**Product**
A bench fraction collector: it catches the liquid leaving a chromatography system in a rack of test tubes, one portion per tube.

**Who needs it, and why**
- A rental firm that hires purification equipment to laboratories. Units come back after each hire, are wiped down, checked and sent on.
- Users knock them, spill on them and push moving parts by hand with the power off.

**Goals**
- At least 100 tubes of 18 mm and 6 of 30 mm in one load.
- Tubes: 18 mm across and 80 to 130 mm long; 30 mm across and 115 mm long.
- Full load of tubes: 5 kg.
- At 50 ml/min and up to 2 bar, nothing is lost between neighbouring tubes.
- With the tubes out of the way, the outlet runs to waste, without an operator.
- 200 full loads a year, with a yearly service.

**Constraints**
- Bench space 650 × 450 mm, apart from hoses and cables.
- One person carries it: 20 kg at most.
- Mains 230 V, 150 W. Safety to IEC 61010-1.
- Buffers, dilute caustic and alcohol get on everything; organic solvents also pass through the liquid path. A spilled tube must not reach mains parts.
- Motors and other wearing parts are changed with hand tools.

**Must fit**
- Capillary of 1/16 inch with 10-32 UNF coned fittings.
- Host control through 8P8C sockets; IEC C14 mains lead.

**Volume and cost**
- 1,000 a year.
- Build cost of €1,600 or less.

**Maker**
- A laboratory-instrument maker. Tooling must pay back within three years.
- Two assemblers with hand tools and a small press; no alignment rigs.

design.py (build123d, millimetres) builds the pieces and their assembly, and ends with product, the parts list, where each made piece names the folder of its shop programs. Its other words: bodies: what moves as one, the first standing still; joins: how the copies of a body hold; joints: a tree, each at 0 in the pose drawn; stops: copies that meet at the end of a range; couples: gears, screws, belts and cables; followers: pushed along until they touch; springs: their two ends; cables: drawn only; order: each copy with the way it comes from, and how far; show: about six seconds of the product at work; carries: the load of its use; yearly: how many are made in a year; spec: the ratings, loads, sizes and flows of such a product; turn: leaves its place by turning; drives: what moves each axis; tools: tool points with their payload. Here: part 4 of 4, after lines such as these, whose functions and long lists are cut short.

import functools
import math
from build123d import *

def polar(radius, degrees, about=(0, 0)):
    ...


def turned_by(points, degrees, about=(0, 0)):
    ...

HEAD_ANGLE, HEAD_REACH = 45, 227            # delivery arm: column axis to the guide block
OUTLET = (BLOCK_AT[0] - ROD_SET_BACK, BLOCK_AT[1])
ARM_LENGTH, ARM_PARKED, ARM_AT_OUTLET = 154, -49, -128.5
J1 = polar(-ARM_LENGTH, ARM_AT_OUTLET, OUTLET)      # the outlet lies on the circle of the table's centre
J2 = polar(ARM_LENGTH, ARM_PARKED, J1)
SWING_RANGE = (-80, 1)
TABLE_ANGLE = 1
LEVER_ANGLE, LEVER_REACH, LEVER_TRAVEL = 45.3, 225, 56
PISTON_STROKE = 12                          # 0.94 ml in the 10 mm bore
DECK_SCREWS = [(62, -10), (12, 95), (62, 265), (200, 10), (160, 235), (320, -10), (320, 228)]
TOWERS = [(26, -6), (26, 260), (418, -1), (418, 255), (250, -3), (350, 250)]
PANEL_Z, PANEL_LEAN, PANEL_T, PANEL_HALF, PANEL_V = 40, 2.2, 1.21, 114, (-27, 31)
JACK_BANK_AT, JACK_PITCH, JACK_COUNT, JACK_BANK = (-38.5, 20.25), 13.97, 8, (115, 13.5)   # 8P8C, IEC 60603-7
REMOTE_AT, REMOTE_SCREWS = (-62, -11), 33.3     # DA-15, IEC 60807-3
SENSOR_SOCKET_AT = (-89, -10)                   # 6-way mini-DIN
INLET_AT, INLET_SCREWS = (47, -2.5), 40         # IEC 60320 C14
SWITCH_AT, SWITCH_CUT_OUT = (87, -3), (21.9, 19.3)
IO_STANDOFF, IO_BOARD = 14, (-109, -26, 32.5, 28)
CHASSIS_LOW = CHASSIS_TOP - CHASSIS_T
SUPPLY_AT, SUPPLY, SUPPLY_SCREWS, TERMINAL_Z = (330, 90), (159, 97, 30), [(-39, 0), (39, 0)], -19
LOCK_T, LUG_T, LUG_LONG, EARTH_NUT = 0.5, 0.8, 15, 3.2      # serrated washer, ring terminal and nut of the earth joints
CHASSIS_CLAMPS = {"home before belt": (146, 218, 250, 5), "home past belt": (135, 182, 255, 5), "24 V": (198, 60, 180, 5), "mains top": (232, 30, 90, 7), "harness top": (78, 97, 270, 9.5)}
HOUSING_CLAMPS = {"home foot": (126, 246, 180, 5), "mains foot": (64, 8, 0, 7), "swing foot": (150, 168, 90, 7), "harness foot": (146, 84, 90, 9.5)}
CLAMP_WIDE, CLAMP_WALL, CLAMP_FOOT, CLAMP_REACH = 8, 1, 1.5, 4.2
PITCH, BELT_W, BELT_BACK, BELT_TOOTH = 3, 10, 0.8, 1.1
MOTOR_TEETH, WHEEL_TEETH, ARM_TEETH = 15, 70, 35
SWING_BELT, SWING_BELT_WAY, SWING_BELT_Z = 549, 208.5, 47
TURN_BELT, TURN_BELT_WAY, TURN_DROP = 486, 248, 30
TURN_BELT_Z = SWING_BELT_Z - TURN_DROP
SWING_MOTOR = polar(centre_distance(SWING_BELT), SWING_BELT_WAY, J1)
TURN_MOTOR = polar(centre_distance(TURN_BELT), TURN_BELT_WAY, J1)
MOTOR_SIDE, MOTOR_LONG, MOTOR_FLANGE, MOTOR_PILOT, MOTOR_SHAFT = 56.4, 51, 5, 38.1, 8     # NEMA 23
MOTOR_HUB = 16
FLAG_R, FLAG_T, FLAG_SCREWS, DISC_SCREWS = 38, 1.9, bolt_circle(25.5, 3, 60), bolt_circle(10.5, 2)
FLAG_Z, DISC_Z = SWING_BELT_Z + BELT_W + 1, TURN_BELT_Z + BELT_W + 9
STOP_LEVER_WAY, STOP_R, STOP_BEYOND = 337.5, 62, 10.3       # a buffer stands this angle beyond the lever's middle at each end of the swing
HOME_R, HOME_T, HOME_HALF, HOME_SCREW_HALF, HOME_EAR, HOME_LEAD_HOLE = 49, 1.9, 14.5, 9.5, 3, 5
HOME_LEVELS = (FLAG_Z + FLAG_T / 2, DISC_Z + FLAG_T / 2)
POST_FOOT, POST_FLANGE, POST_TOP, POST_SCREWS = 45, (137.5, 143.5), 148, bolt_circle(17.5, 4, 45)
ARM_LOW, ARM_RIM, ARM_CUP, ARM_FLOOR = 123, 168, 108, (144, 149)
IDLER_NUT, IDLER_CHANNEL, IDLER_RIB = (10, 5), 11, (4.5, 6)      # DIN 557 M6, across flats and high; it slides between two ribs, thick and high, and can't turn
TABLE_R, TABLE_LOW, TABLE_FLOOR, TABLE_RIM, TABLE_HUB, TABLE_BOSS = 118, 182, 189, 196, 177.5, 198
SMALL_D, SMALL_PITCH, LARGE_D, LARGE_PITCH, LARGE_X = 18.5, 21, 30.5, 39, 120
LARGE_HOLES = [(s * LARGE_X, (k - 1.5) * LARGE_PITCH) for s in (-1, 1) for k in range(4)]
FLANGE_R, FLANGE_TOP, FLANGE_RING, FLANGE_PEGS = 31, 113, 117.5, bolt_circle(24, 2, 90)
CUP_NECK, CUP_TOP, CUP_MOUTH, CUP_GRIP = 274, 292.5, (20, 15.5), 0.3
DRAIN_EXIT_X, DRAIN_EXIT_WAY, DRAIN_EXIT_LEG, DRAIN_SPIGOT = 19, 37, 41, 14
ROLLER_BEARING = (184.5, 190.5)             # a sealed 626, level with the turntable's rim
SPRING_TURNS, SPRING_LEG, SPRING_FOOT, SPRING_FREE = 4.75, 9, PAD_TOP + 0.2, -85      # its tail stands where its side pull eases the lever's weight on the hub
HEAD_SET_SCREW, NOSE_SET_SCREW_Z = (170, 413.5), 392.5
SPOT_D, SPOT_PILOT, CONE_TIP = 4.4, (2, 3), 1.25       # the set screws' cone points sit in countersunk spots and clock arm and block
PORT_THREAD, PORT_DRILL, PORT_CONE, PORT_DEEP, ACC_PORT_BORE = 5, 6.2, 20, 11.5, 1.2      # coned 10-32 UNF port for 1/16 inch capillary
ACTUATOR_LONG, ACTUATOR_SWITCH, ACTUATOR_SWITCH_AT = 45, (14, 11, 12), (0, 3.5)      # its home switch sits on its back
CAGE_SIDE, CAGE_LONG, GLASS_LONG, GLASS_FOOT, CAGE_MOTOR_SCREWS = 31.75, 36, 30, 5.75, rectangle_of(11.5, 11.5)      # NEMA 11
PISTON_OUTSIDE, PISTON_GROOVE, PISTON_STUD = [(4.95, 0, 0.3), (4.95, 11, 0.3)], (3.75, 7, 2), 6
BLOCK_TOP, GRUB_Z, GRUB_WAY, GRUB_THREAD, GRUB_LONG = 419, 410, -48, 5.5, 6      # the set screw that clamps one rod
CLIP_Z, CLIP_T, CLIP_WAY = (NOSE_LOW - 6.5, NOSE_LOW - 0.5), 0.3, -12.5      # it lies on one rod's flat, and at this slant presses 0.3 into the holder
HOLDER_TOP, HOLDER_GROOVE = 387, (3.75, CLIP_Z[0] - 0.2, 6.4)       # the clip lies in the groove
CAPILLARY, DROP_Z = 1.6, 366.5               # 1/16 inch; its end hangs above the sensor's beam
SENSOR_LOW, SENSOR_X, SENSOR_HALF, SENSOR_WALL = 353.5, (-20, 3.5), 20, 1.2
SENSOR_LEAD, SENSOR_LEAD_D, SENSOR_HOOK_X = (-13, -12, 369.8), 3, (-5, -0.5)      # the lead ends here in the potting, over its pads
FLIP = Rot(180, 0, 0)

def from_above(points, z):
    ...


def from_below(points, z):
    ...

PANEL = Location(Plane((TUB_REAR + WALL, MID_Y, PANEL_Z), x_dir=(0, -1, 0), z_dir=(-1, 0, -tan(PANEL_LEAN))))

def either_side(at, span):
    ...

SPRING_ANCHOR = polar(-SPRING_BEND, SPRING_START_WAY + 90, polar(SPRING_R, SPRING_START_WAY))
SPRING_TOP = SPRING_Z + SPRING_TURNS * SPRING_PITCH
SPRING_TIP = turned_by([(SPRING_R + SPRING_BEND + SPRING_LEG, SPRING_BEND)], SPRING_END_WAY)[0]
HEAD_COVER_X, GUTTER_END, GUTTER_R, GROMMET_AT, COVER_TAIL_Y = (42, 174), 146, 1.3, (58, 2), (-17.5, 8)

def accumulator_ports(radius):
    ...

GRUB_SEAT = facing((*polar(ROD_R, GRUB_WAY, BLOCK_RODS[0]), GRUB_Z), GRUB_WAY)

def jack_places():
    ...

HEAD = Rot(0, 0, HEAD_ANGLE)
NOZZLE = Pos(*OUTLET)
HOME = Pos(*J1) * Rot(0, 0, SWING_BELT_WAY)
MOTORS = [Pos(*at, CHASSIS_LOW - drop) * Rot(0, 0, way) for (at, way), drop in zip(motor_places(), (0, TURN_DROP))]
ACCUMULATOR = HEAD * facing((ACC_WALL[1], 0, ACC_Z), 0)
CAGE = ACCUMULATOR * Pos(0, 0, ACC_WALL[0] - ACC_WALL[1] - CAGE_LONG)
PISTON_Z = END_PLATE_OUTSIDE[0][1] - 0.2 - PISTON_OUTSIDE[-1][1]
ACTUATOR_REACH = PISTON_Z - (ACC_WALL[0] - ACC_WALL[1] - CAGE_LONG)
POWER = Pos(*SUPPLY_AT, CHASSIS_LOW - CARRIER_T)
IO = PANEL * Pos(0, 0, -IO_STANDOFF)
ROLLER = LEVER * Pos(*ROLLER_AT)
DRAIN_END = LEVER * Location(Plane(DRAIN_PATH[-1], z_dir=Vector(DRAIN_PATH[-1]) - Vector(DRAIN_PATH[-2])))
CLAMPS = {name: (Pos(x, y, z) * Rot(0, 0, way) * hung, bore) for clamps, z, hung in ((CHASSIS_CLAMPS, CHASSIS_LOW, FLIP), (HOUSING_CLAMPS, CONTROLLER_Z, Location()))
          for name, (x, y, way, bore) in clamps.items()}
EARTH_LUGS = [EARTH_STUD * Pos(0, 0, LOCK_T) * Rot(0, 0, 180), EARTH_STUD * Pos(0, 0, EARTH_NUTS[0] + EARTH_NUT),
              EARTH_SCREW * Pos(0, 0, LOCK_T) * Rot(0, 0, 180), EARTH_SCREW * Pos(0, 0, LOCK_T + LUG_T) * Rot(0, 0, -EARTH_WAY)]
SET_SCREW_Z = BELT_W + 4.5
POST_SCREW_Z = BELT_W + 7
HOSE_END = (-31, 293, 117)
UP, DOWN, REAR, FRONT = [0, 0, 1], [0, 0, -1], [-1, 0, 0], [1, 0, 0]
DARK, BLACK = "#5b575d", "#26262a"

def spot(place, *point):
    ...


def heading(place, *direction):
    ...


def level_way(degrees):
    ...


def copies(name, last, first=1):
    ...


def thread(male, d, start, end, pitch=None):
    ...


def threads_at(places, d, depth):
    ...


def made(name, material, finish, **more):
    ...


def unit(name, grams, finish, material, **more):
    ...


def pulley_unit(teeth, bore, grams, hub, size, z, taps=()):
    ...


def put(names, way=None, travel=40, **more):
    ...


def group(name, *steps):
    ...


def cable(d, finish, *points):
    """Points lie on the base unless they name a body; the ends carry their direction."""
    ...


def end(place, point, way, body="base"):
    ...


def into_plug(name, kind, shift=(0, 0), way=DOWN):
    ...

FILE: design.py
def supply_terminal(k, way):
    return end(POWER, (7 - SUPPLY[0] / 2, 9.5 * k, TERMINAL_Z - 1.6), (way, 0, 0))


def clamped(name, left, up):
    """Where a lead enters and leaves a clamp, so far to the left of its axis and above it."""
    place, bore = CLAMPS[name]
    side = -1 if name in CHASSIS_CLAMPS else 1
    return [spot(place, x, side * left, bore / 2 + CLAMP_WALL + side * up) for x in (-CLAMP_WIDE / 2 - 1, CLAMP_WIDE / 2 + 1)]

def abreast(path, left, up):
    """The inner points of a lead that is laced to others, so far to the left of their path and above it."""
    ways = [math.degrees(math.atan2(b[1] - a[1], b[0] - a[0])) for a, b in zip(path, path[2:])]
    return [[round(v, 2) for v in (*polar(left, way + 90, p), p[2] + up)] for p, way in zip(path[1:], ways)]


def service_loop(first, points, last, left, up):
    """A lead's way from one clamp through the points to the other."""
    return [*clamped(first, left, up), *abreast([clamped(first, 0, 0)[1], *points, clamped(last, 0, 0)[0]], left, up), *clamped(last, left, up)]


def harness(left, up):
    return service_loop("harness top", HARNESS_LOOP, "harness foot", left, up)


def earth_lug(k, way):
    return end(EARTH_LUGS[k], (LUG_LONG, 0, 2), (way, 0, 0))


def over_tube(x, y):
    """Swing and turn that bring the tube at (x, y) of the rack under the outlet."""
    swing = ARM_AT_OUTLET - ARM_PARKED + 2 * math.degrees(math.asin(math.hypot(x, y) / (2 * ARM_LENGTH)))
    centre = polar(ARM_LENGTH, ARM_PARKED + swing, J1)
    bearing_of_outlet = math.degrees(math.atan2(OUTLET[1] - centre[1], OUTLET[0] - centre[0]))
    turn_by = bearing_of_outlet - math.degrees(math.atan2(y, x)) - TABLE_ANGLE - swing
    return {"swing": round(swing, 2), "turn": round((turn_by + 180) % 360 - 180, 2)}


AL, STAINLESS = "aluminium 6061-T6", "stainless steel 303"
STEPPER = "NEMA 23 hybrid stepper motor, 1.8 deg, 1 N m, 1.5 A, 51 long, 8 mm shaft for 130 N radial"
LINEAR_STEPPER = "NEMA 11 captive linear stepper actuator with lead screw, 0.67 A, 80 N, 12.7 stroke, with home switch"
BOARD_PARTS = {"Controller board-1": ["Ribbon header-1", "Supply header-1", "Motor header-1", "Motor header-2", "Switch header-1"],
               "Connector board-1": ["Modular jacks-1", "Remote socket-1", "Sensor socket-1", "Ribbon header-2"],
               "Drop sensor board-1": ["Emitter-1", "Detector-1"]}
PLUGS = {"Ribbon plug-1": "Ribbon header-1", "Ribbon plug-2": "Ribbon header-2", "Supply plug-1": "Supply header-1", "Motor plug-1": "Motor header-1",
         "Motor plug-2": "Motor header-2", "Switch plug-1": "Switch header-1", "Accumulator plug-1": "Modular jacks-1", "Sensor plug-1": "Sensor socket-1"}
OUTWARD, INWARD = heading(PANEL, 0, 0, 1), heading(PANEL, 0, 0, -1)
ALONG_HEAD, BACK_ALONG_HEAD = level_way(HEAD_ANGLE), level_way(HEAD_ANGLE + 180)
HARNESS_LOOP = [(74, 66, 57), (82, 42, 47), (115, 36, 36), (148, 38, 27), (157, 56, 23)]
MAINS_LOOP = [(88, 1, 29), (101, -9, 47), (120, -4, 54), (135, 9, 41), (150, 14, 21), (178, 5, 15), (207, -8, 32), (226, 6, 57)]
INLET, SWITCH = PANEL * Pos(*INLET_AT, -PANEL_T - 33), PANEL * Pos(*SWITCH_AT, -22)


def motor_steps(k):
    return [put(f"Motor plate-{k}"), put(copies("Motor nut", 4 * k, 4 * k - 3), DOWN, 15), put([f"Stepper stator-{k}", f"Stepper rotor-{k}"], UP), put(copies("Motor screw", 4 * k, 4 * k - 3), UP, 65),
            put(f"Motor pulley-{k}", DOWN), put(f"Motor pulley screw-{k}", heading(MOTORS[k - 1], 0, 1, 0), 10)]


def bearing_rings(name, k):
    return [f"{name} bearing outer-{k}", f"{name} bearing inner-{k}"]


product = {
    "name": "Fraction collector with swing arm and turntable",
    "yearly": 1000,
    "pieces": {
        **made("Chassis", AL, "aluminium"),
        **made("Deck", "PP", DARK + " plastic"),       # of a flame-retardant grade, V0
        **made("Lower housing", "ABS V0", "#757275 plastic"),
        **made("Rear panel", "stainless steel 304", "stainless steel"),
        **made("Connector board", "FR4", "green plastic"),
        **made("Controller board", "FR4", "green plastic"),
        **made("Bearing housing", AL, "aluminium"),
        **made("Hollow post", STAINLESS, "stainless steel"),
        **made("Stop lever", "stainless steel 304", "stainless steel"),
        **made("Motor plate", "aluminium 5052-H32", "aluminium"),
        **made("Switch bracket", "aluminium 5052-H32", "aluminium"),
        **made("Inner shaft", STAINLESS, "stainless steel"),
        **made("Home disc", "aluminium 5052-H32", "aluminium"),
        **made("Swing arm", "aluminium A356", "#3c3e42 paint"),
        **made("Arm lid", "ABS", "#3c3e42 plastic"),
        **made("Table shaft", STAINLESS, "stainless steel"),
        **made("Turntable", AL, "#2a2b30 paint"),       # epoxy, laid on by electrophoresis, as on the column and the guide block
        **made("Rack bowl", "PP", "#a3a49f plastic"),
        **made("Rack top", "PP", "#efb94a plastic"),
        **made("Column core", STAINLESS, "stainless steel"),
        **made("Column flange", "acetal (POM)", "#3a3c40 plastic"),
        **made("Return spring", "stainless spring steel 301", "stainless steel"),
        **made("Column", "aluminium 6063-T6", "#d4d4d2 paint"),
        **made("Cable cover", "PVC", "#d4d4d2 plastic"),
        **made("Funnel lever", "PP-GF30", "#424549 plastic"),
        **made("Drain tube", "stainless steel 316", "blackened steel"),
        **made("Funnel cup", "rubber EPDM", "black rubber"),
        **made("Roller", "acetal (POM)", BLACK + " plastic"),
        **made("Delivery arm", "aluminium A356", "#555257 paint"),
        **made("Column cap", "PP", "#555257 plastic"),
        **made("Under cover", "aluminium 5052-H32", BLACK + " paint"),
        **made("End plate", "PPS-GF40", BLACK + " plastic"),
        **made("Cylinder cage", "acetal (POM)", BLACK + " plastic"),
        **made("Piston", "PTFE", "white plastic"),
        **made("Guide block", AL, "#22232c paint", threads=[thread(False, 4, spot(GRUB_SEAT, 0, 0, 0), spot(GRUB_SEAT, 0, 0, GRUB_THREAD))]),
        **made("Slide rod", STAINLESS, "stainless steel"),
        **made("Bridge", "stainless steel 304", "stainless steel"),
        **made("Sensor plate", "stainless steel 304", "stainless steel"),
        **made("Tubing holder", "acetal (POM)", BLACK + " plastic"),
        **made("Holder clip", "stainless spring steel 301", "stainless steel", flexible=True),
        **made("Drop sensor housing", "PPSU", "#a06a14 plastic"),       # natural amber: it passes infrared, and bears lye and solvents
        **made("Drop sensor lid", "PPSU", BLACK + " plastic"),
        **made("Drop sensor board", "FR4", "green plastic"),
        **made("Guard spacer", AL, "#757275 paint"),
        **made("Guard bracket", "structural steel S355", "#605d61 paint"),
        **made("Guard rail", "aluminium A356", BLACK + " paint"),
        **made("Supply carrier", "aluminium 5052-H32", "aluminium"),
        **made("Guard rib", "structural steel S355", "#605d61 paint"),
        **made("Roller axle", STAINLESS, "stainless steel"),
        **made("Drain clip", "stainless spring steel 301", "stainless steel", flexible=True),

        **{name: {"bought": size} for size, names in {
            "FOOT 16x2": ["Foot"], "TAPPING 4.2x22": ["Deck screw"], "TAPPING 2.9x9.5": ["Controller screw", "Housing clamp screw"], "TAPPING 2.2x9.5": ["Sensor screw", "Drain clip screw"],
            "ISO4762 M2.5x10": ["Linear stepper screw"], "ISO4762 M3x20": ["End plate screw"],
            "ISO4762 M4x12": ["Earth screw", "Switch bracket screw", "Housing screw", "Motor plate screw", "Motor screw", "Carrier screw", "Arm screw"], "ISO4762 M4x16": ["Table screw"], "ISO4762 M5x20": ["Bearing housing screw"],
            "ISO4762 M5x25": ["Bracket screw"], "ISO4762 M6x20": ["Core screw"],
            "ISO7380 M3x6": ["Supply screw"], "ISO7380 M3x8": ["Stop lever screw", "Home disc screw", "Home switch screw"], "ISO7380 M3x16": ["Lid screw"],
            "ISO7380 M5x12": ["Column screw"], "ISO7380 M6x30": ["Idler screw"], "ISO10642 M2x4": ["Rod screw"],
            "ISO7045 M2x4": ["Clip screw"], "ISO7045 M2x6": ["Bridge screw"], "ISO7045 M3x8": ["Panel screw", "Inlet screw", "Connector board screw", "Cover screw", "Chassis clamp screw"],
            "ISO4026 M3x4": ["Motor pulley screw"], "ISO4026 M4x6": ["Arm pulley screw", "Block screw"], "ISO4026 M4x8": ["Turn pulley screw"],
            "ISO4026 M5x8": ["Swing pulley screw"],
            "ISO4032 M3": ["Inlet nut"], "ISO4032 M4": ["Earth nut"],
            "CLINCH M3": ["Home switch nut"], "CLINCH M4": ["Motor nut"],
            "ISO2338 3x8": ["Drive pin"], "ISO2338 4x10": ["Dowel"], "ISO2338 6x12": ["Rack pin"], "DIN6799 5": ["Roller clip"], "DIN6799 7": ["Shaft clip"], "DIN6799 8": ["Axle clip"],
            "BEARING 6005": ["Post bearing outer", "Post bearing inner"], "BEARING 698": ["Shaft bearing outer", "Shaft bearing inner"],
            "BEARING 6002": ["Table bearing outer", "Table bearing inner"], "BEARING 626": ["Idler bearing"], "ORING 31x3": ["Column seal"]}.items() for name in names},

        **{f"Roller bearing {side}": {"bought": "BEARING 626", "material": "stainless steel 420"} for side in ("inner", "outer")},       # stainless, with two rubber seals
        **{name: {"bought": size, "material": "stainless steel 420"}       # hardened, of the kind that is made to clinch into stainless sheet
           for name, size in (("Panel nut", "CLINCH M3"), ("Standoff", "STANDOFF M3x14"), ("Earth stud", "STUD M4x12"))},
        "Accumulator seal": {"bought": "ORING 7x1.5", "material": "rubber FKM"},       # of the perfluorinated grade, FFKM
        **{name: unit(f"ISO 4027 cone-point set screw M5x{length}", 0.11 * length, "blackened steel", "alloy steel 42CrMo4",
                      threads=[thread(True, 5, [0, 0, 2.5 - SPOT_D / 2], [0, 0, (CONE_TIP - SPOT_D) / 2 + length])]) for name, length in (("Hub screw", 8), ("Nose screw", 10))},
        "Earth washer": unit("DIN 6798 A serrated lock washer M4", 0.15, "stainless steel", "stainless spring steel 301"),
        "Earth lug": unit("crimped ring terminal M4 for 1.5 mm2", 0.9, "tin", "copper"),
        "Rail screw": unit("ISO 2009 slotted countersunk screw M5x12", 2, "stainless steel", "stainless steel 304", threads=[thread(True, 5, [0, 0, -2.2], [0, 0, -12])]),
        "Post circlip": unit("DIN 471 circlip 25 x 1.2", 1.9, "blackened steel", "spring steel", flexible=True),
        "Table circlip": unit("DIN 471 circlip 15 x 1", 0.7, "blackened steel", "spring steel", flexible=True),
        "Preload washer": unit("wave spring washer 25.3 x 31.5, 1 high under 90 N", 0.8, "blackened steel", "spring steel"),
        "Idler nut": unit("DIN 557 square nut M6", 3, "zinc steel", "mild steel S235", threads=[thread(False, 6, [0, 0, 0], [0, 0, IDLER_NUT[1]])]),
        "Idler spacer": unit("spacer sleeve 6.2 x 10 x 6", 2.3, "zinc steel", "mild steel S235"),
        "Motor spacer": unit("hexagon spacer M4 x 30, male and female", 9, "zinc steel", "mild steel S235",
                             threads=[thread(True, 4, [0, 0, 0], [0, 0, 8]), thread(False, 4, [0, 0, -TURN_DROP], [0, 0, 11 - TURN_DROP])]),
        "Buffer": unit("rubber sleeve 8 x 12 x 16", 1.3, "black rubber", "rubber NBR"),
        "Buffer screw": unit("ISO 7379 shoulder screw 8 x 16, M6", 14, "blackened steel", "alloy steel 42CrMo4", threads=[thread(True, 6, [0, 0, 0], [0, 0, 11])]),
        "Lip seal": unit("radial shaft seal 15 x 24 x 5", 2.5, "black rubber", "rubber NBR"),
        "Stepper stator": unit(STEPPER, 480, "blackened steel", "electrical steel M400-50A"),
        "Stepper rotor": unit(STEPPER, 190, "steel", "electrical steel M400-50A"),
        "Linear stepper": unit(LINEAR_STEPPER, 170, "blackened steel", "electrical steel M400-50A", threads=threads_at(from_below(CAGE_MOTOR_SCREWS, 0), 2.5, 8)),
        "Linear stepper rod": unit(LINEAR_STEPPER, 6, "stainless steel", STAINLESS, threads=[thread(True, 3, [0, 0, -ACTUATOR_REACH], [0, 0, -ACTUATOR_REACH - PISTON_STUD])]),
        "Motor pulley": pulley_unit(MOTOR_TEETH, MOTOR_SHAFT, 7, MOTOR_HUB, 3, SET_SCREW_Z),
        "Swing pulley": pulley_unit(WHEEL_TEETH, 25, 114, 40, 5, POST_SCREW_Z, from_above(turned_by(FLAG_SCREWS, STOP_LEVER_WAY - ARM_PARKED - 90), BELT_W + 1)),
        "Turn pulley": pulley_unit(WHEEL_TEETH, 8, 122, 28, 4, SET_SCREW_Z + 0.5, from_above(DISC_SCREWS, DISC_Z - TURN_BELT_Z)),
        "Arm pulley": pulley_unit(ARM_TEETH, 8, 31, 22, 4, SET_SCREW_Z - 0.5),
        "Table pulley": pulley_unit(ARM_TEETH, 15, 27, 26, 4, SET_SCREW_Z - 0.5),
        "Swing belt": unit(f"toothed belt 10 AT3 / {SWING_BELT}, 3 mm pitch, steel cord", 12, "black rubber", "TPU"),
        "Turn belt": unit(f"toothed belt 10 AT3 / {TURN_BELT}, 3 mm pitch, steel cord", 11, "black rubber", "TPU"),
        "Arm belt": unit("toothed belt 10 AT3 / 417, 3 mm pitch, steel cord", 9, "black rubber", "TPU"),
        "Home switch": unit("slotted optical home switch 5 V, 5 mm gap, with leads", 4, "black plastic", "PC"),
        "Power supply": unit("enclosed power supply 100-240 V to 24 V 6.5 A 150 W, with fuse, mains filter and terminal cover", 480, "aluminium", "aluminium 5052-H32",
                             threads=threads_at(from_above(SUPPLY_SCREWS, 0), 3, 4)),
        "Mains inlet": unit("IEC 60320 C14 inlet 250 V 10 A", 14, "black plastic", "PA6 V0"),
        "Mains switch": unit("two-pole snap-in rocker switch 250 V 6 A", 7, "black plastic", "PA6 V0"),
        "Modular jacks": unit("bank of 8 modular jacks 8P8C, upright, 1.5 A", 22, "black plastic", "PBT-GF30 V0"),
        "Remote socket": unit("D-sub socket DA-15, upright", 9, "#8d8d90 plastic", "PBT-GF30 V0", threads=threads_at(from_above(either_side((0, 0), REMOTE_SCREWS), IO_STANDOFF - PANEL_T), 3, 4)),
        "Jack screw": unit("D-sub jack screw M3", 0.9, "nickel", "brass C360", threads=[thread(True, 3, [0, 0, 0], [0, 0, -5])]),
        "Sensor socket": unit("mini-DIN socket, 6 ways, upright", 4, "black plastic", "PBT-GF30 V0"),
        "Accumulator plug": unit("modular plug 8P8C with boot", 4, "black plastic", "PC"),
        "Sensor plug": unit("mini-DIN plug, 6 ways", 7, "black plastic", "PVC"),
        "Ribbon header": unit("box header 2 x 10, 2.54 pitch", 3, "black plastic", "PBT-GF30 V0"),
        "Ribbon plug": unit("ribbon plug 2 x 10, 2.54 pitch, 1 A", 3, "grey plastic", "PBT-GF30 V0"),
        "Supply header": unit("JST VH header, 2 ways, 10 A", 0.8, "white plastic", "PA6 V0"),
        "Supply plug": unit("JST VH plug, 2 ways, 10 A", 0.7, "white plastic", "PA6 V0"),
        "Motor header": unit("JST XH header, 4 ways, 3 A", 0.5, "white plastic", "PA6 V0"),
        "Motor plug": unit("JST XH plug, 4 ways, 3 A", 0.4, "white plastic", "PA6 V0"),
        "Switch header": unit("JST XH header, 6 ways, 3 A", 0.7, "white plastic", "PA6 V0"),
        "Switch plug": unit("JST XH plug, 6 ways, 3 A", 0.6, "white plastic", "PA6 V0"),
        "Emitter": unit("side-looking infrared LED 940 nm 20 mA", 0.1, "clear", "PC"),
        "Detector": unit("side-looking phototransistor with daylight filter", 0.1, "black plastic", "PC"),
        "Glass tube": unit("precision-bore glass tube 10 x 14 x 30", 5, "clear", "glass"),
        "Outlet fitting": unit("coned finger-tight fitting 10-32 UNF for 1/16 inch capillary", 1, "black plastic", "PPS-GF40", threads=[thread(True, 4.826, [0, 0, 2], [0, 0, 1.2 - PORT_THREAD])]),
        "Sensor potting": unit("two-part epoxy potting paste, non-sagging", 3.5, "black plastic", "resin"),
        **{f"{size} cable clamp": unit(f"latching screw-down cable clamp for a bundle of {bore} mm", grams, "white plastic", "PA6 V0") for size, bore, grams in (("Small", 5, 0.3), ("Medium", 7, 0.4), ("Large", 9.5, 0.5))},
        "Grommet": unit("cable grommet with strain relief, 5 mm cable in an 8 mm hole", 0.3, "black rubber", "rubber EPDM"),
        "Hose connector": unit("reducing hose connector 8 to 10 mm", 2, "white plastic", "PP"),      # held by the two hoses on its barbs
    },
    "bodies": {
        "base": ["Chassis-1"],
        # The idler's outer rings turn and the arm's belt runs; both are listed with the arm
        "arm": ["Hollow post-1", "Dowel-1", *copies("Post bearing inner", 2), "Preload washer-1", "Post circlip-1", "Swing pulley-1", "Swing pulley screw-1", "Stop lever-1",
                *copies("Stop lever screw", 3), *copies("Shaft bearing outer", 2), "Swing arm-1", *copies("Arm screw", 4), "Arm belt-1", "Idler spacer-1",
                *copies("Idler bearing", 2), "Idler screw-1", "Idler nut-1", "Arm lid-1", *copies("Lid screw", 3), "Lip seal-1", *copies("Table bearing outer", 2)],
        "table": ["Table shaft-1", *copies("Table bearing inner", 2), "Table circlip-1", "Table pulley-1", "Arm pulley screw-2", "Drive pin-1", "Turntable-1", "Table screw-1",
                  "Rack pin-1", "Rack bowl-1", "Rack top-1"],
        "inner shaft": ["Inner shaft-1", *copies("Shaft bearing inner", 2), *copies("Shaft clip", 2), "Turn pulley-1", "Turn pulley screw-1", "Home disc-1",
                        *copies("Home disc screw", 2), "Arm pulley-1", "Arm pulley screw-1"],
        "swing rotor": ["Stepper rotor-1", "Motor pulley-1", "Motor pulley screw-1"],
        "turn rotor": ["Stepper rotor-2", "Motor pulley-2", "Motor pulley screw-2"],
        "lever": ["Funnel lever-1", "Funnel cup-1", "Drain tube-1", *copies("Drain clip", 2), *copies("Drain clip screw", 2), "Roller axle-1", "Axle clip-1", "Roller bearing inner-1", "Roller clip-1"],
        "roller": ["Roller-1", "Roller bearing outer-1"],
        "piston": ["Piston-1", "Accumulator seal-2", "Linear stepper rod-1"],
    },
    "joins": [
        *[[foot_pad, "Lower housing-1", "glue"] for foot_pad in copies("Foot", 4)],
        *[[clinched, "Rear panel-1", "press"] for clinched in copies("Panel nut", 6) + copies("Standoff", 4) + ["Earth stud-1"]],
        ["Guard rib-1", "Guard bracket-1", "weld"],
        *[[clinched, "Switch bracket-1", "press"] for clinched in copies("Home switch nut", 4)],
        *[[clinched, f"Motor plate-{k}", "press"] for k in (1, 2) for clinched in copies("Motor nut", 4 * k, 4 * k - 3)],
        *[[part, board, "solder"] for board, parts in BOARD_PARTS.items() for part in parts],
        *[[plug, socket, "press"] for plug, socket in PLUGS.items()],      # the plugs latch, or are gripped by their contacts
        ["Mains switch-1", "Rear panel-1", "snap"],
        # The upper outer rings of the two shafts are bonded with anaerobic retaining compound.
        # The inner rings are a j5 push fit on the two shafts, and slide on the post under its wave washer
        *[[f"{name} bearing {side}-{k}", seat, "glue" if name != "Post" and (side, k) == ("outer", 2) else "press"] for k in (1, 2) for name, side, seat in (
            ("Post", "outer", "Bearing housing-1"), ("Shaft", "outer", "Hollow post-1"), ("Table", "outer", "Swing arm-1"),
            ("Post", "inner", "Hollow post-1"), ("Shaft", "inner", "Inner shaft-1"), ("Table", "inner", "Table shaft-1"))],
        ["Lip seal-1", "Arm lid-1", "press"], ["Drive pin-1", "Table shaft-1", "press"],
        ["Rack pin-1", "Turntable-1", "press"], ["Dowel-1", "Hollow post-1", "press"], ["Dowel-2", "Chassis-1", "press"],
        ["Rack top-1", "Rack bowl-1", "snap"], ["Rack bowl-1", "Turntable-1", "rests"],
        ["Cable cover-1", "Column-1", "snap"], ["Column cap-1", "Delivery arm-1", "snap"],
        ["Roller bearing inner-1", "Roller axle-1", "press"], ["Roller bearing outer-1", "Roller-1", "press"],
        ["Funnel cup-1", "Funnel lever-1", "press"], ["Funnel cup-1", "Drain tube-1", "press"],      # rubber, pushed on by hand
        ["Sensor potting-1", "Drop sensor housing-1", "glue"], ["Sensor potting-1", "Drop sensor board-1", "glue"],
    ],
    "joints": [
        {"name": "swing", "type": "hinge", "on": "base", "moves": "arm", "at": [*J1, ARM_LOW], "axis": UP, "range": list(SWING_RANGE)},
        {"name": "turn", "type": "hinge", "on": "arm", "moves": "table", "at": [*J2, TABLE_LOW], "axis": UP},
        {"name": "inner shaft", "type": "hinge", "on": "arm", "moves": "inner shaft", "at": [*J1, POST_TOP], "axis": UP},
        {"name": "swing rotor", "type": "hinge", "on": "base", "moves": "swing rotor", "at": [*SWING_MOTOR, CHASSIS_LOW], "axis": UP},
        {"name": "turn rotor", "type": "hinge", "on": "base", "moves": "turn rotor", "at": [*TURN_MOTOR, CHASSIS_LOW - TURN_DROP], "axis": UP},
        {"name": "funnel", "type": "hinge", "on": "base", "moves": "lever", "at": [0, 0, FLANGE_TOP], "axis": UP, "range": [0, LEVER_TRAVEL]},
        {"name": "roller", "type": "hinge", "on": "lever", "moves": "roller", "at": spot(ROLLER, 0, 0, ROLLER_BEARING[0]), "axis": UP},
        {"name": "accumulator", "type": "slide", "on": "base", "moves": "piston", "at": spot(ACCUMULATOR, 0, 0, PISTON_Z), "axis": BACK_ALONG_HEAD, "range": [0, PISTON_STROKE]},
    ],
    "stops": [
        {"joint": "funnel", "at": 0, "between": ["Funnel lever-1", "Column flange-1"]},
        {"joint": "funnel", "at": LEVER_TRAVEL, "between": ["Funnel lever-1", "Column flange-1"]},
    ],
    "couples": [
        {"follows": "swing rotor", "drive": "swing", "between": ["Motor pulley-1", "Swing pulley-1"], "belt": "Swing belt-1"},
        {"follows": "inner shaft", "drive": "turn", "between": ["Arm pulley-1", "Table pulley-1"], "belt": "Arm belt-1"},
        {"follows": "turn rotor", "drive": "inner shaft", "between": ["Motor pulley-2", "Turn pulley-1"], "belt": "Turn belt-1"},
    ],
    "followers": [{"joint": "funnel", "between": ["Roller-1", "Turntable-1"], "toward": -1}],
    "springs": [
        {"copy": "Return spring-1", "from": ["base", [*SPRING_ANCHOR, SPRING_FOOT]], "to": ["lever", [*SPRING_TIP, SPRING_TOP]]},
    ],
    "drives": [
        {"joint": "swing", "by": ["Stepper stator-1", "Stepper rotor-1"], "rated": 3, "peak": 4, "speed": 60},
        {"joint": "turn", "by": ["Stepper stator-2", "Stepper rotor-2"], "rated": 1.5, "peak": 2.5, "speed": 120, "with": "swing"},
        {"joint": "accumulator", "by": ["Linear stepper-1", "Linear stepper rod-1"], "rated": 50, "peak": 80, "speed": 22},
    ],
    "tools": [{"on": "Turntable-1", "at": [*J2, TABLE_BOSS], "payload_kg": 5}],      # an estimate: a rack of full glass tubes
    "carries": [{"on": ["Turntable-1"], "newtons": 50}],
    # Mains, 100-240 V, 300 VA for 150 W: inlet, two-pole switch, power supply with its own fuse and filter. The earth runs from the inlet to the panel's stud, the chassis and the supply's case.
    # 24 V, 6.5 A from the supply, fused at 4 A on the controller: three stepper drivers. The mains switch cuts all drives; there is no stop button and no fan.
    # 5 V, 0.5 A from the controller's converter: processor, RS-485 host bus, home switches, drop sensor.
    # Swing motor, 1.36 A, and turn motor, 0.83 A, so that each stalls before a belt goes slack: drivers U3 and U4, a four-core lead each to J2 and J3. Home switches: a three-core lead each to J4.
    # Accumulator motor, 0.67 A: driver U5, ribbon, pins 2, 3, 6 and 7 of the first modular jack, thick grey cable up the column; its home switch on pins 4 and 1.
    # Drop sensor: ribbon, mini-DIN socket, thin grey lead. The tabs of inlet and switch take fully insulated receptacles.
    # Live and neutral are double-insulated, and lie with the earth behind the partition. All other leads are laced into one harness on its far side.
    # Each of the two bundles has one loop between a clamp on the chassis and one in the lower housing, which lets the housing stand 100 lower while it is wired.
    "cables": [
        cable(2.6, "brown plastic", end(INLET, (-7, -2, 0), (0, 0, -1)), (40, 80, 36), (40, 52, 32), end(SWITCH, (-4, -5, 0), (0, 0, 1))),
        cable(2.6, "blue plastic", end(INLET, (7, -2, 0), (0, 0, -1)), (39, 66, 39), (43, 46, 35), (30, 35, 31), end(SWITCH, (4, -5, 0), (0, 0, 1))),
        cable(3.2, "brown plastic", end(SWITCH, (-4, 5, 0), (0, 0, -1)), (30, 33, 48), (35, 14, 35), *service_loop("mains foot", MAINS_LOOP, "mains top", -1.6, -0.9), (236, 52, 55), supply_terminal(-3, 1)),
        cable(3.2, "blue plastic", end(SWITCH, (4, 5, 0), (0, 0, -1)), (33, 28, 40), (44, 14, 26), *service_loop("mains foot", MAINS_LOOP, "mains top", 1.6, -0.9), (234, 59, 55), supply_terminal(-2, 1)),
        cable(2.6, "#7fb83a plastic", end(INLET, (0, 2, 0), (0, 0, -1)), (39, 82, 45), (40, 86, 56), (28, 88, 62), (10, 88, 61), (-4, 78, 60), earth_lug(0, -1)),
        cable(2.6, "#7fb83a plastic", earth_lug(1, 1), (4, 22, 57), (24, 10, 44), (42, 8, 28), *service_loop("mains foot", MAINS_LOOP, "mains top", 0, 1.6)[:7], (172, 5, 20), (180, -9, 39), (185, -12, 60), earth_lug(2, -1)),
        cable(2.6, "#7fb83a plastic", earth_lug(3, 1), *clamped("mains top", 0, 1.6), (232, 56, 63), (238, 75, 51), supply_terminal(-1, 1)),
        *[cable(2.6, colour, supply_terminal(terminal, -1), bend, (222, 70 - left, 62), *clamped("24 V", left, 0), (160, 62 - left, 66), (128 - left, 88 - left, 66), (98, 118 - left, 66), *harness(left, 3.1),
                (138 - left, 104, 27), (129 - left, 113, 33), into_plug("supply", "supply", (0, -1.5 * left), (0, 0.7, -0.7)))
          for colour, terminal, bend, left in (("red plastic", 2, (232, 98, 50), -1.3), ("black plastic", 0, (236, 84, 49), 1.3))],
        cable(4, "black plastic", end(MOTORS[0], (MOTOR_SIDE / 2, 0, 45), (1, 0, 0)), spot(MOTORS[0], 41, 0, 38), spot(MOTORS[0], 45, 0, 24), spot(MOTORS[0], 44, 0, 6), (31, 152, 58), (46, 130, 57), (68, 118, 61), *harness(-2, 0),
              (150, 125, 21), *clamped("swing foot", 0, 1.4), (146, 190, 28), into_plug("swing", "motor", way=(-0.6, 0.5, -0.6))),
        cable(4, "black plastic", end(MOTORS[1], (MOTOR_SIDE / 2, 0, 45), (1, 0, 0)), spot(MOTORS[1], 39, 0, 41), spot(MOTORS[1], 44, -3, 29), (150, 80, 58), (124, 98, 60), (98, 118, 62), *harness(2, 0),
              (142, 120, 22), (136, 148, 32), into_plug("turn", "motor", way=(-0.3, 0.7, -0.6))),
        *[cable(2.4, "grey plastic", end(HOME, (HOME_R, 0, z), (1, 0, 0)), spot(HOME, HOME_R + 24, left, rise), spot(HOME, HOME_R + 50, left, 61), *clamped("home before belt", left, 0), *clamped("home past belt", left, 0),
                (126 + left, 150, 63), (98 + left, 126, 59), *harness(left, -3.1), (150 - left, 125, 17), *clamped("swing foot", left, -1.6), (152 - left, 210, 19), (147 - left, 238 - left, 19), *clamped("home foot", left, 0),
                (100, 242 - left, 31), into_plug("home", "home", (3 * left, 0), (-0.5, -0.6, -0.6)))
          for z, rise, left in zip(HOME_LEVELS, (59, 45), (1.2, -1.2))],
        cable(1, "grey plastic", into_plug("panel", "ribbon", way=UP), (32, 142, 38), (40, 160, 40), into_plug("ribbon", "ribbon")),
        cable(5, "#b9b9b2 plastic", end(CAGE * FLIP, (*ACTUATOR_SWITCH_AT, ACTUATOR_LONG + ACTUATOR_SWITCH[2]), (0, 0, 1)), spot(HEAD, 69, 3, 424), spot(HEAD, 59, 2, 412), spot(HEAD, *GROMMET_AT, 400), spot(HEAD, 50, 4, 389), spot(HEAD, 34, 15, 391), (-8, 31, 394), (-24, 18, 393), (-28, 5, 387), (-28, 2, 370),
              (-28, 2, 270), (-28, 2, 165), (-30, 3, 146), (-48, 5, 112), (-52, 13, 55), (-63, 40, 15), (-85, 79, 3), (-93, 126, 3), (-85, 180, 6), (-72, 208, 35), end(IO * Pos(*JACK_BANK_AT, 3), (jack_places()[0][0], 0.5, 40), (0, 0, -1))),
        cable(SENSOR_LEAD_D, "#85868a plastic", end(NOZZLE, SENSOR_LEAD, (0, -1, 0)), spot(NOZZLE, SENSOR_LEAD[0], -SENSOR_HALF - 1, SENSOR_LEAD[2]), (142, 122, 373), (140, 100, 398), (127, 87, 410), (111, 71, 407), (88, 54, 396), (56, 33, 392), (28, 16, 395), (14, 28, 394),
              (-6, 31, 390), (-26, 17, 389), (-29, -1, 388), (-28, -3, 370), (-28, -3, 270), (-28, -3, 165), (-31, -3, 146), (-48, 0, 110), (-50, 30, 45), (-32, 94, 5), (-30, 187, 2), (-45, 238, 2), (-66, 238, 12),
              end(IO * Pos(*SENSOR_SOCKET_AT, IO_STANDOFF - PANEL_T - 7), (0, 0, 40), (0, 0, -1))),
        cable(CAPILLARY, "#5f7568 plastic", end(ACCUMULATOR * accumulator_ports(16)[0], (0, 0, 13), (0, 0, 1)), (141, 139, 475), (143, 145, 499), (146, 160, 506), (148, 178, 486), (149, 174, 458), (*OUTLET, 430), (*OUTLET, 421), (*OUTLET, 410),
              (*OUTLET, HOLDER_TOP), end(NOZZLE, (0, 0, DROP_Z), (0, 0, -1))),
        # Soft EPDM of 50 Shore A, 8 x 14, stretched over the end of the drain tube; it slides in its trough as the lever swings, and bends on three diameters or more at both ends of the driven travel.
        cable(14, "black rubber", end(DRAIN_END, (0, 0, -DRAIN_SPIGOT), (0, 0, 1), "lever"), ("lever", spot(DRAIN_END, 0, 0, 0)), (18.5, 80, 116), (5, 105, 116), (-16, 127, 116), (-28, 153, 116), (-29.5, 200, 116),
              ("base", [HOSE_END[0], HOSE_END[1] - 2, HOSE_END[2]], [0, 1, 0])),
        cable(14, "#e9e5d6 silicone", ("base", [HOSE_END[0], HOSE_END[1] + 2, HOSE_END[2]], [0, 1, 0]), (-21, 338, 122), (-5, 373, 142), (7, 392, 177), (14, 392, 219), (21, 354, 264), (44, 296, 291), (78, 236, 318), (105, 205, 345),
              (104, 177, 397), (107, 162, 442), (113, 135, 476), (121, 100, 483), (119, 68, 468), (116, 57, 428), (111, 70, 387), (106, 114, 371),
              (115, 162, 383), (124, 180, 420), (130, 166, 452), (131, 140, 469), (118, 100, 470), (104, 70, 467), (94, 50, 459)),
    ],
    # Set screws, and the screws of the arm, the turntable and the drives, go in with thread lock.
    # The funnel lever's hub, its seat on the flange and the coils of its spring get PTFE grease.
    # A strand is set to 65 N on the swing belt, 45 N on the turn belt and 80 N on the arm belt: at peak torque the slack one keeps 5 N or more.
    # The table shaft gets its upper bearing on the bench. The lower one is pressed on both rings at once, with the arm's rim and the shaft's end on the anvil: no force passes the balls.
    # The arm belt is looped on its flanged pulley first, and slides down over the table pulley, whose top is open; the idler then tightens it, and is locked from above.
    # The supply gets its leads before it goes in. The leads are laid into their clamps, which latch under a finger, before the lower housing is lifted.
    "order": [
        put("Chassis-1"), put("Dowel-2", UP),
        group("swing axis", put("Bearing housing-1"), put(bearing_rings("Post", 1), DOWN), put(bearing_rings("Post", 2), UP), put("Hollow post-1", UP, 100), put("Dowel-1", UP),
              put("Preload washer-1", DOWN), put("Post circlip-1", DOWN)),
        put("@swing axis", UP, 50), put(copies("Bearing housing screw", 4), DOWN),

        put("Deck-1", UP, 90), put(copies("Deck screw", len(DECK_SCREWS)), DOWN), put(copies("Buffer", 2), DOWN), put(copies("Buffer screw", 2), DOWN),
        group("swing pulley", put("Swing pulley-1"), put("Stop lever-1", UP), put(copies("Stop lever screw", 3), UP)),
        put("@swing pulley", DOWN), put("Swing pulley screw-1", level_way(ARM_PARKED + 180), 15),
        group("swing motor", *motor_steps(1)), put("@swing motor", DOWN, 70), put(copies("Motor plate screw", 4), DOWN), put("Swing belt-1", DOWN),
        group("table shaft", put("Table shaft-1"), put(bearing_rings("Table", 2), DOWN), put("Drive pin-1", UP), put("Table pulley-1", UP, 50), put("Arm pulley screw-2", level_way(TABLE_ANGLE + 90), 15)),
        group("arm", put("Swing arm-1"), put("@table shaft", UP, 70), put(bearing_rings("Table", 1), DOWN), put("Table circlip-1", DOWN),
              put("Idler spacer-1", UP), put("Idler bearing-1", UP), put("Idler bearing-2", UP), put("Idler nut-1", DOWN), put("Idler screw-1", UP)),
        put("@arm", UP, 50), put(copies("Arm screw", 4), UP),
        group("inner shaft", put("Inner shaft-1"), put(bearing_rings("Shaft", 2), UP), put("Shaft clip-2", REAR, 15), put("Arm pulley-1", UP), put("Arm pulley screw-1", [0, 1, 0], 15),
              put("Arm belt-1", UP)),
        put("@inner shaft", UP, 160), put(bearing_rings("Shaft", 1), DOWN), put("Shaft clip-1", REAR, 15),
        group("lid", put("Arm lid-1"), put("Lip seal-1", UP)), put("@lid", UP), put(copies("Lid screw", 3), UP),
        group("turn pulley", put("Turn pulley-1"), put("Home disc-1", UP), put(copies("Home disc screw", 2), UP)),
        put("@turn pulley", DOWN), put("Turn pulley screw-1", [0, 1, 0], 15),
        group("home switches", put("Switch bracket-1"), put(copies("Home switch nut", 4), level_way(SWING_BELT_WAY), 10), put(copies("Home switch", 2), level_way(SWING_BELT_WAY + 180), 15),
              put(copies("Home switch screw", 4), level_way(SWING_BELT_WAY + 180), 25)),
        put("@home switches", path=[heading(HOME, 12, 0, 0), [0, 0, -50]]), put(copies("Switch bracket screw", 2), DOWN),
        put(copies("Motor spacer", 4), DOWN), group("turn motor", *motor_steps(2)), put("@turn motor", DOWN, 70), put(copies("Motor plate screw", 8, 5), DOWN), put("Turn belt-1", DOWN),
        group("supply", put("Power supply-1"), put("Supply carrier-1", UP), put(copies("Supply screw", 2), UP)), put("@supply", DOWN), put(copies("Carrier screw", 4), DOWN, 50),
        put([*copies("Small cable clamp", 3), "Medium cable clamp-1", "Large cable clamp-1"], DOWN, 15), put(copies("Chassis clamp screw", len(CHASSIS_CLAMPS)), DOWN, 15),
        put("Column seal-1", UP), put("Column flange-1", UP), put("Return spring-1", UP),
        group("roller", put("Roller axle-1"), put(bearing_rings("Roller", 1), UP, 15), put("Roller clip-1", level_way(LEVER_ANGLE + 180), 15), put("Roller-1", UP, 20)),
        group("lever", put("Funnel lever-1"), put("Drain tube-1", DOWN, 130), put(copies("Drain clip", 2), DOWN, 15), put(copies("Drain clip screw", 2), DOWN, 20), put("Funnel cup-1", UP),
              put("@roller", UP), put("Axle clip-1", level_way(LEVER_ANGLE + 180), 15)),
        put("@lever", UP, 50), put("Column core-1", UP, 100), put(copies("Core screw", 3), DOWN),
        put("Column-1", UP, 90), put(copies("Column screw", 2), REAR), put("Cable cover-1", REAR, 15),
        group("turntable", put("Turntable-1"), put("Rack pin-1", UP)), put("@turntable", UP), put("Table screw-1", UP),
        group("piston", put("Piston-1"), put("Accumulator seal-2", ALONG_HEAD, 15)),
        group("accumulator", put("Cylinder cage-1"), put(["Linear stepper-1", "Linear stepper rod-1"], BACK_ALONG_HEAD), put(copies("Linear stepper screw", 4), ALONG_HEAD),
              put("@piston", ALONG_HEAD), put("Glass tube-1", ALONG_HEAD)),
        group("end plate", put("End plate-1"), put("Accumulator seal-1", BACK_ALONG_HEAD, 15), put("Outlet fitting-1", heading(ACCUMULATOR * accumulator_ports(16)[0], 0, 0, 1), 15)),
        group("sensor board", put("Drop sensor board-1"), put(BOARD_PARTS["Drop sensor board-1"], FRONT, 15)),
        group("dispenser", put("Sensor plate-1"), put(copies("Slide rod", 2), UP), put(copies("Rod screw", 2), DOWN, 10), put("Drop sensor lid-1", REAR, 25),
              group("sensor", put("Drop sensor housing-1"), put("@sensor board", UP), put("Sensor potting-1", in_place="poured")), put("@sensor", DOWN), put(copies("Sensor screw", 2), UP),
              put("Tubing holder-1", UP), put("Outlet fitting-2", UP), put("Holder clip-1", level_way(CLIP_WAY), 15), put("Clip screw-1", level_way(CLIP_WAY), 15)),
        group("head", put("Delivery arm-1"), put("@accumulator", DOWN, 70), put("@end plate", ALONG_HEAD, 20), put(copies("End plate screw", 2), ALONG_HEAD),
              put("Under cover-1", DOWN), put(copies("Cover screw", 2), DOWN), put("Grommet-1", DOWN, 10), put("Guide block-1", UP), put("Nose screw-1", ALONG_HEAD, 15),
              put("@dispenser", DOWN, 130), put("Bridge-1", UP), put(copies("Bridge screw", 2), UP),
              put("Block screw-1", level_way(GRUB_WAY), 25)),
        put("@head", UP, 80), put("Hub screw-1", level_way(HEAD_ANGLE + HEAD_SET_SCREW[0]), 15), put("Column cap-1", UP),
        group("guard", put("Guard bracket-1"), put("Guard rib-1", REAR, 15), put("Guard rail-1", [0, -1, 0]), put(copies("Rail screw", 2), [0, -1, 0])),
        put("Guard spacer-1", DOWN), put("@guard", [0, -1, 0], 100), put(copies("Bracket screw", 2), DOWN),
        group("connector board", put("Connector board-1"), put(BOARD_PARTS["Connector board-1"][:3], OUTWARD, 15), put("Ribbon header-2", INWARD, 15)),
        group("panel", put("Rear panel-1"), put(copies("Panel nut", 6), INWARD, 15), put([*copies("Standoff", 4), "Earth stud-1"], OUTWARD, 20),
              *[put(name, INWARD, 15) for name in ("Earth washer-1", "Earth lug-1", "Earth washer-2", "Earth nut-1", "Earth lug-2", "Earth washer-3", "Earth nut-2")],
              put("Mains inlet-1", INWARD, 15), put(copies("Inlet screw", 2), OUTWARD, 15), put(copies("Inlet nut", 2), INWARD, 15), put("Mains switch-1", OUTWARD, 30),
              put("@connector board", INWARD, 20), put(copies("Connector board screw", 4), INWARD, 15), put(copies("Jack screw", 2), OUTWARD, 15), put("Ribbon plug-2", INWARD, 15)),
        group("controller", put("Controller board-1"), put(BOARD_PARTS["Controller board-1"], UP, 15)),
        group("lower housing", put("Lower housing-1"), put(copies("Foot", 4), DOWN, 10), put("@panel", path=[[9, 0, 0], [0, 0, 80]]), put(copies("Panel screw", 6), OUTWARD, 15),
              put("@controller", UP, 70), put(copies("Controller screw", 4), UP),
              put(["Small cable clamp-4", *copies("Medium cable clamp", 3, 2), "Large cable clamp-2"], UP, 70), put(copies("Housing clamp screw", len(HOUSING_CLAMPS)), UP), put(["Ribbon plug-1", "Supply plug-1", *copies("Motor plug", 2), "Switch plug-1"], UP, 15)),
        *[put(name, DOWN, 15) for name in ("Earth washer-4", "Earth lug-3", "Earth lug-4", "Earth washer-5", "Earth screw-1")],
        put("@lower housing", DOWN, 90), put(copies("Housing screw", len(TOWERS)), DOWN, 80),
        put(["Accumulator plug-1", "Sensor plug-1"], OUTWARD, 30), put("Hose connector-1", UP),
        group("rack", put("Rack bowl-1"), put("Rack top-1", UP)), put("@rack", UP, 40),
    ],
    "show": [
        {"move": over_tube(*LARGE_HOLES[2]), "seconds": 1.2},
        *[step for x in (-4.5, -3.5, -2.5) for step in ({"move": {**over_tube(x * SMALL_PITCH, -2.5 * SMALL_PITCH), "accumulator": PISTON_STROKE}, "seconds": 0.55},
                                                       {"move": {"accumulator": 0}, "seconds": 0.55})],
        {"move": over_tube(-0.5 * SMALL_PITCH, 0.5 * SMALL_PITCH), "seconds": 1},
        {"move": {"swing": 0, "turn": 0}, "seconds": 1.5},
    ],
    "spec": {"size": [550, 380, 480], "grams": 16500, "volts": 230, "watts": 150,
             "flows": [{"of": "water", "bar": 0, "in": [*polar(LEVER_REACH, LEVER_ANGLE), CUP_TOP - 2], "out": spot(DRAIN_END, 0, 0, -2), "bore": 7},
                       {"of": "water", "bar": 2, "in": spot(ACCUMULATOR * accumulator_ports(16)[1], 0, 0, -3), "out": spot(ACCUMULATOR * accumulator_ports(16)[0], 0, 0, 10), "bore": 0.7}]},
}
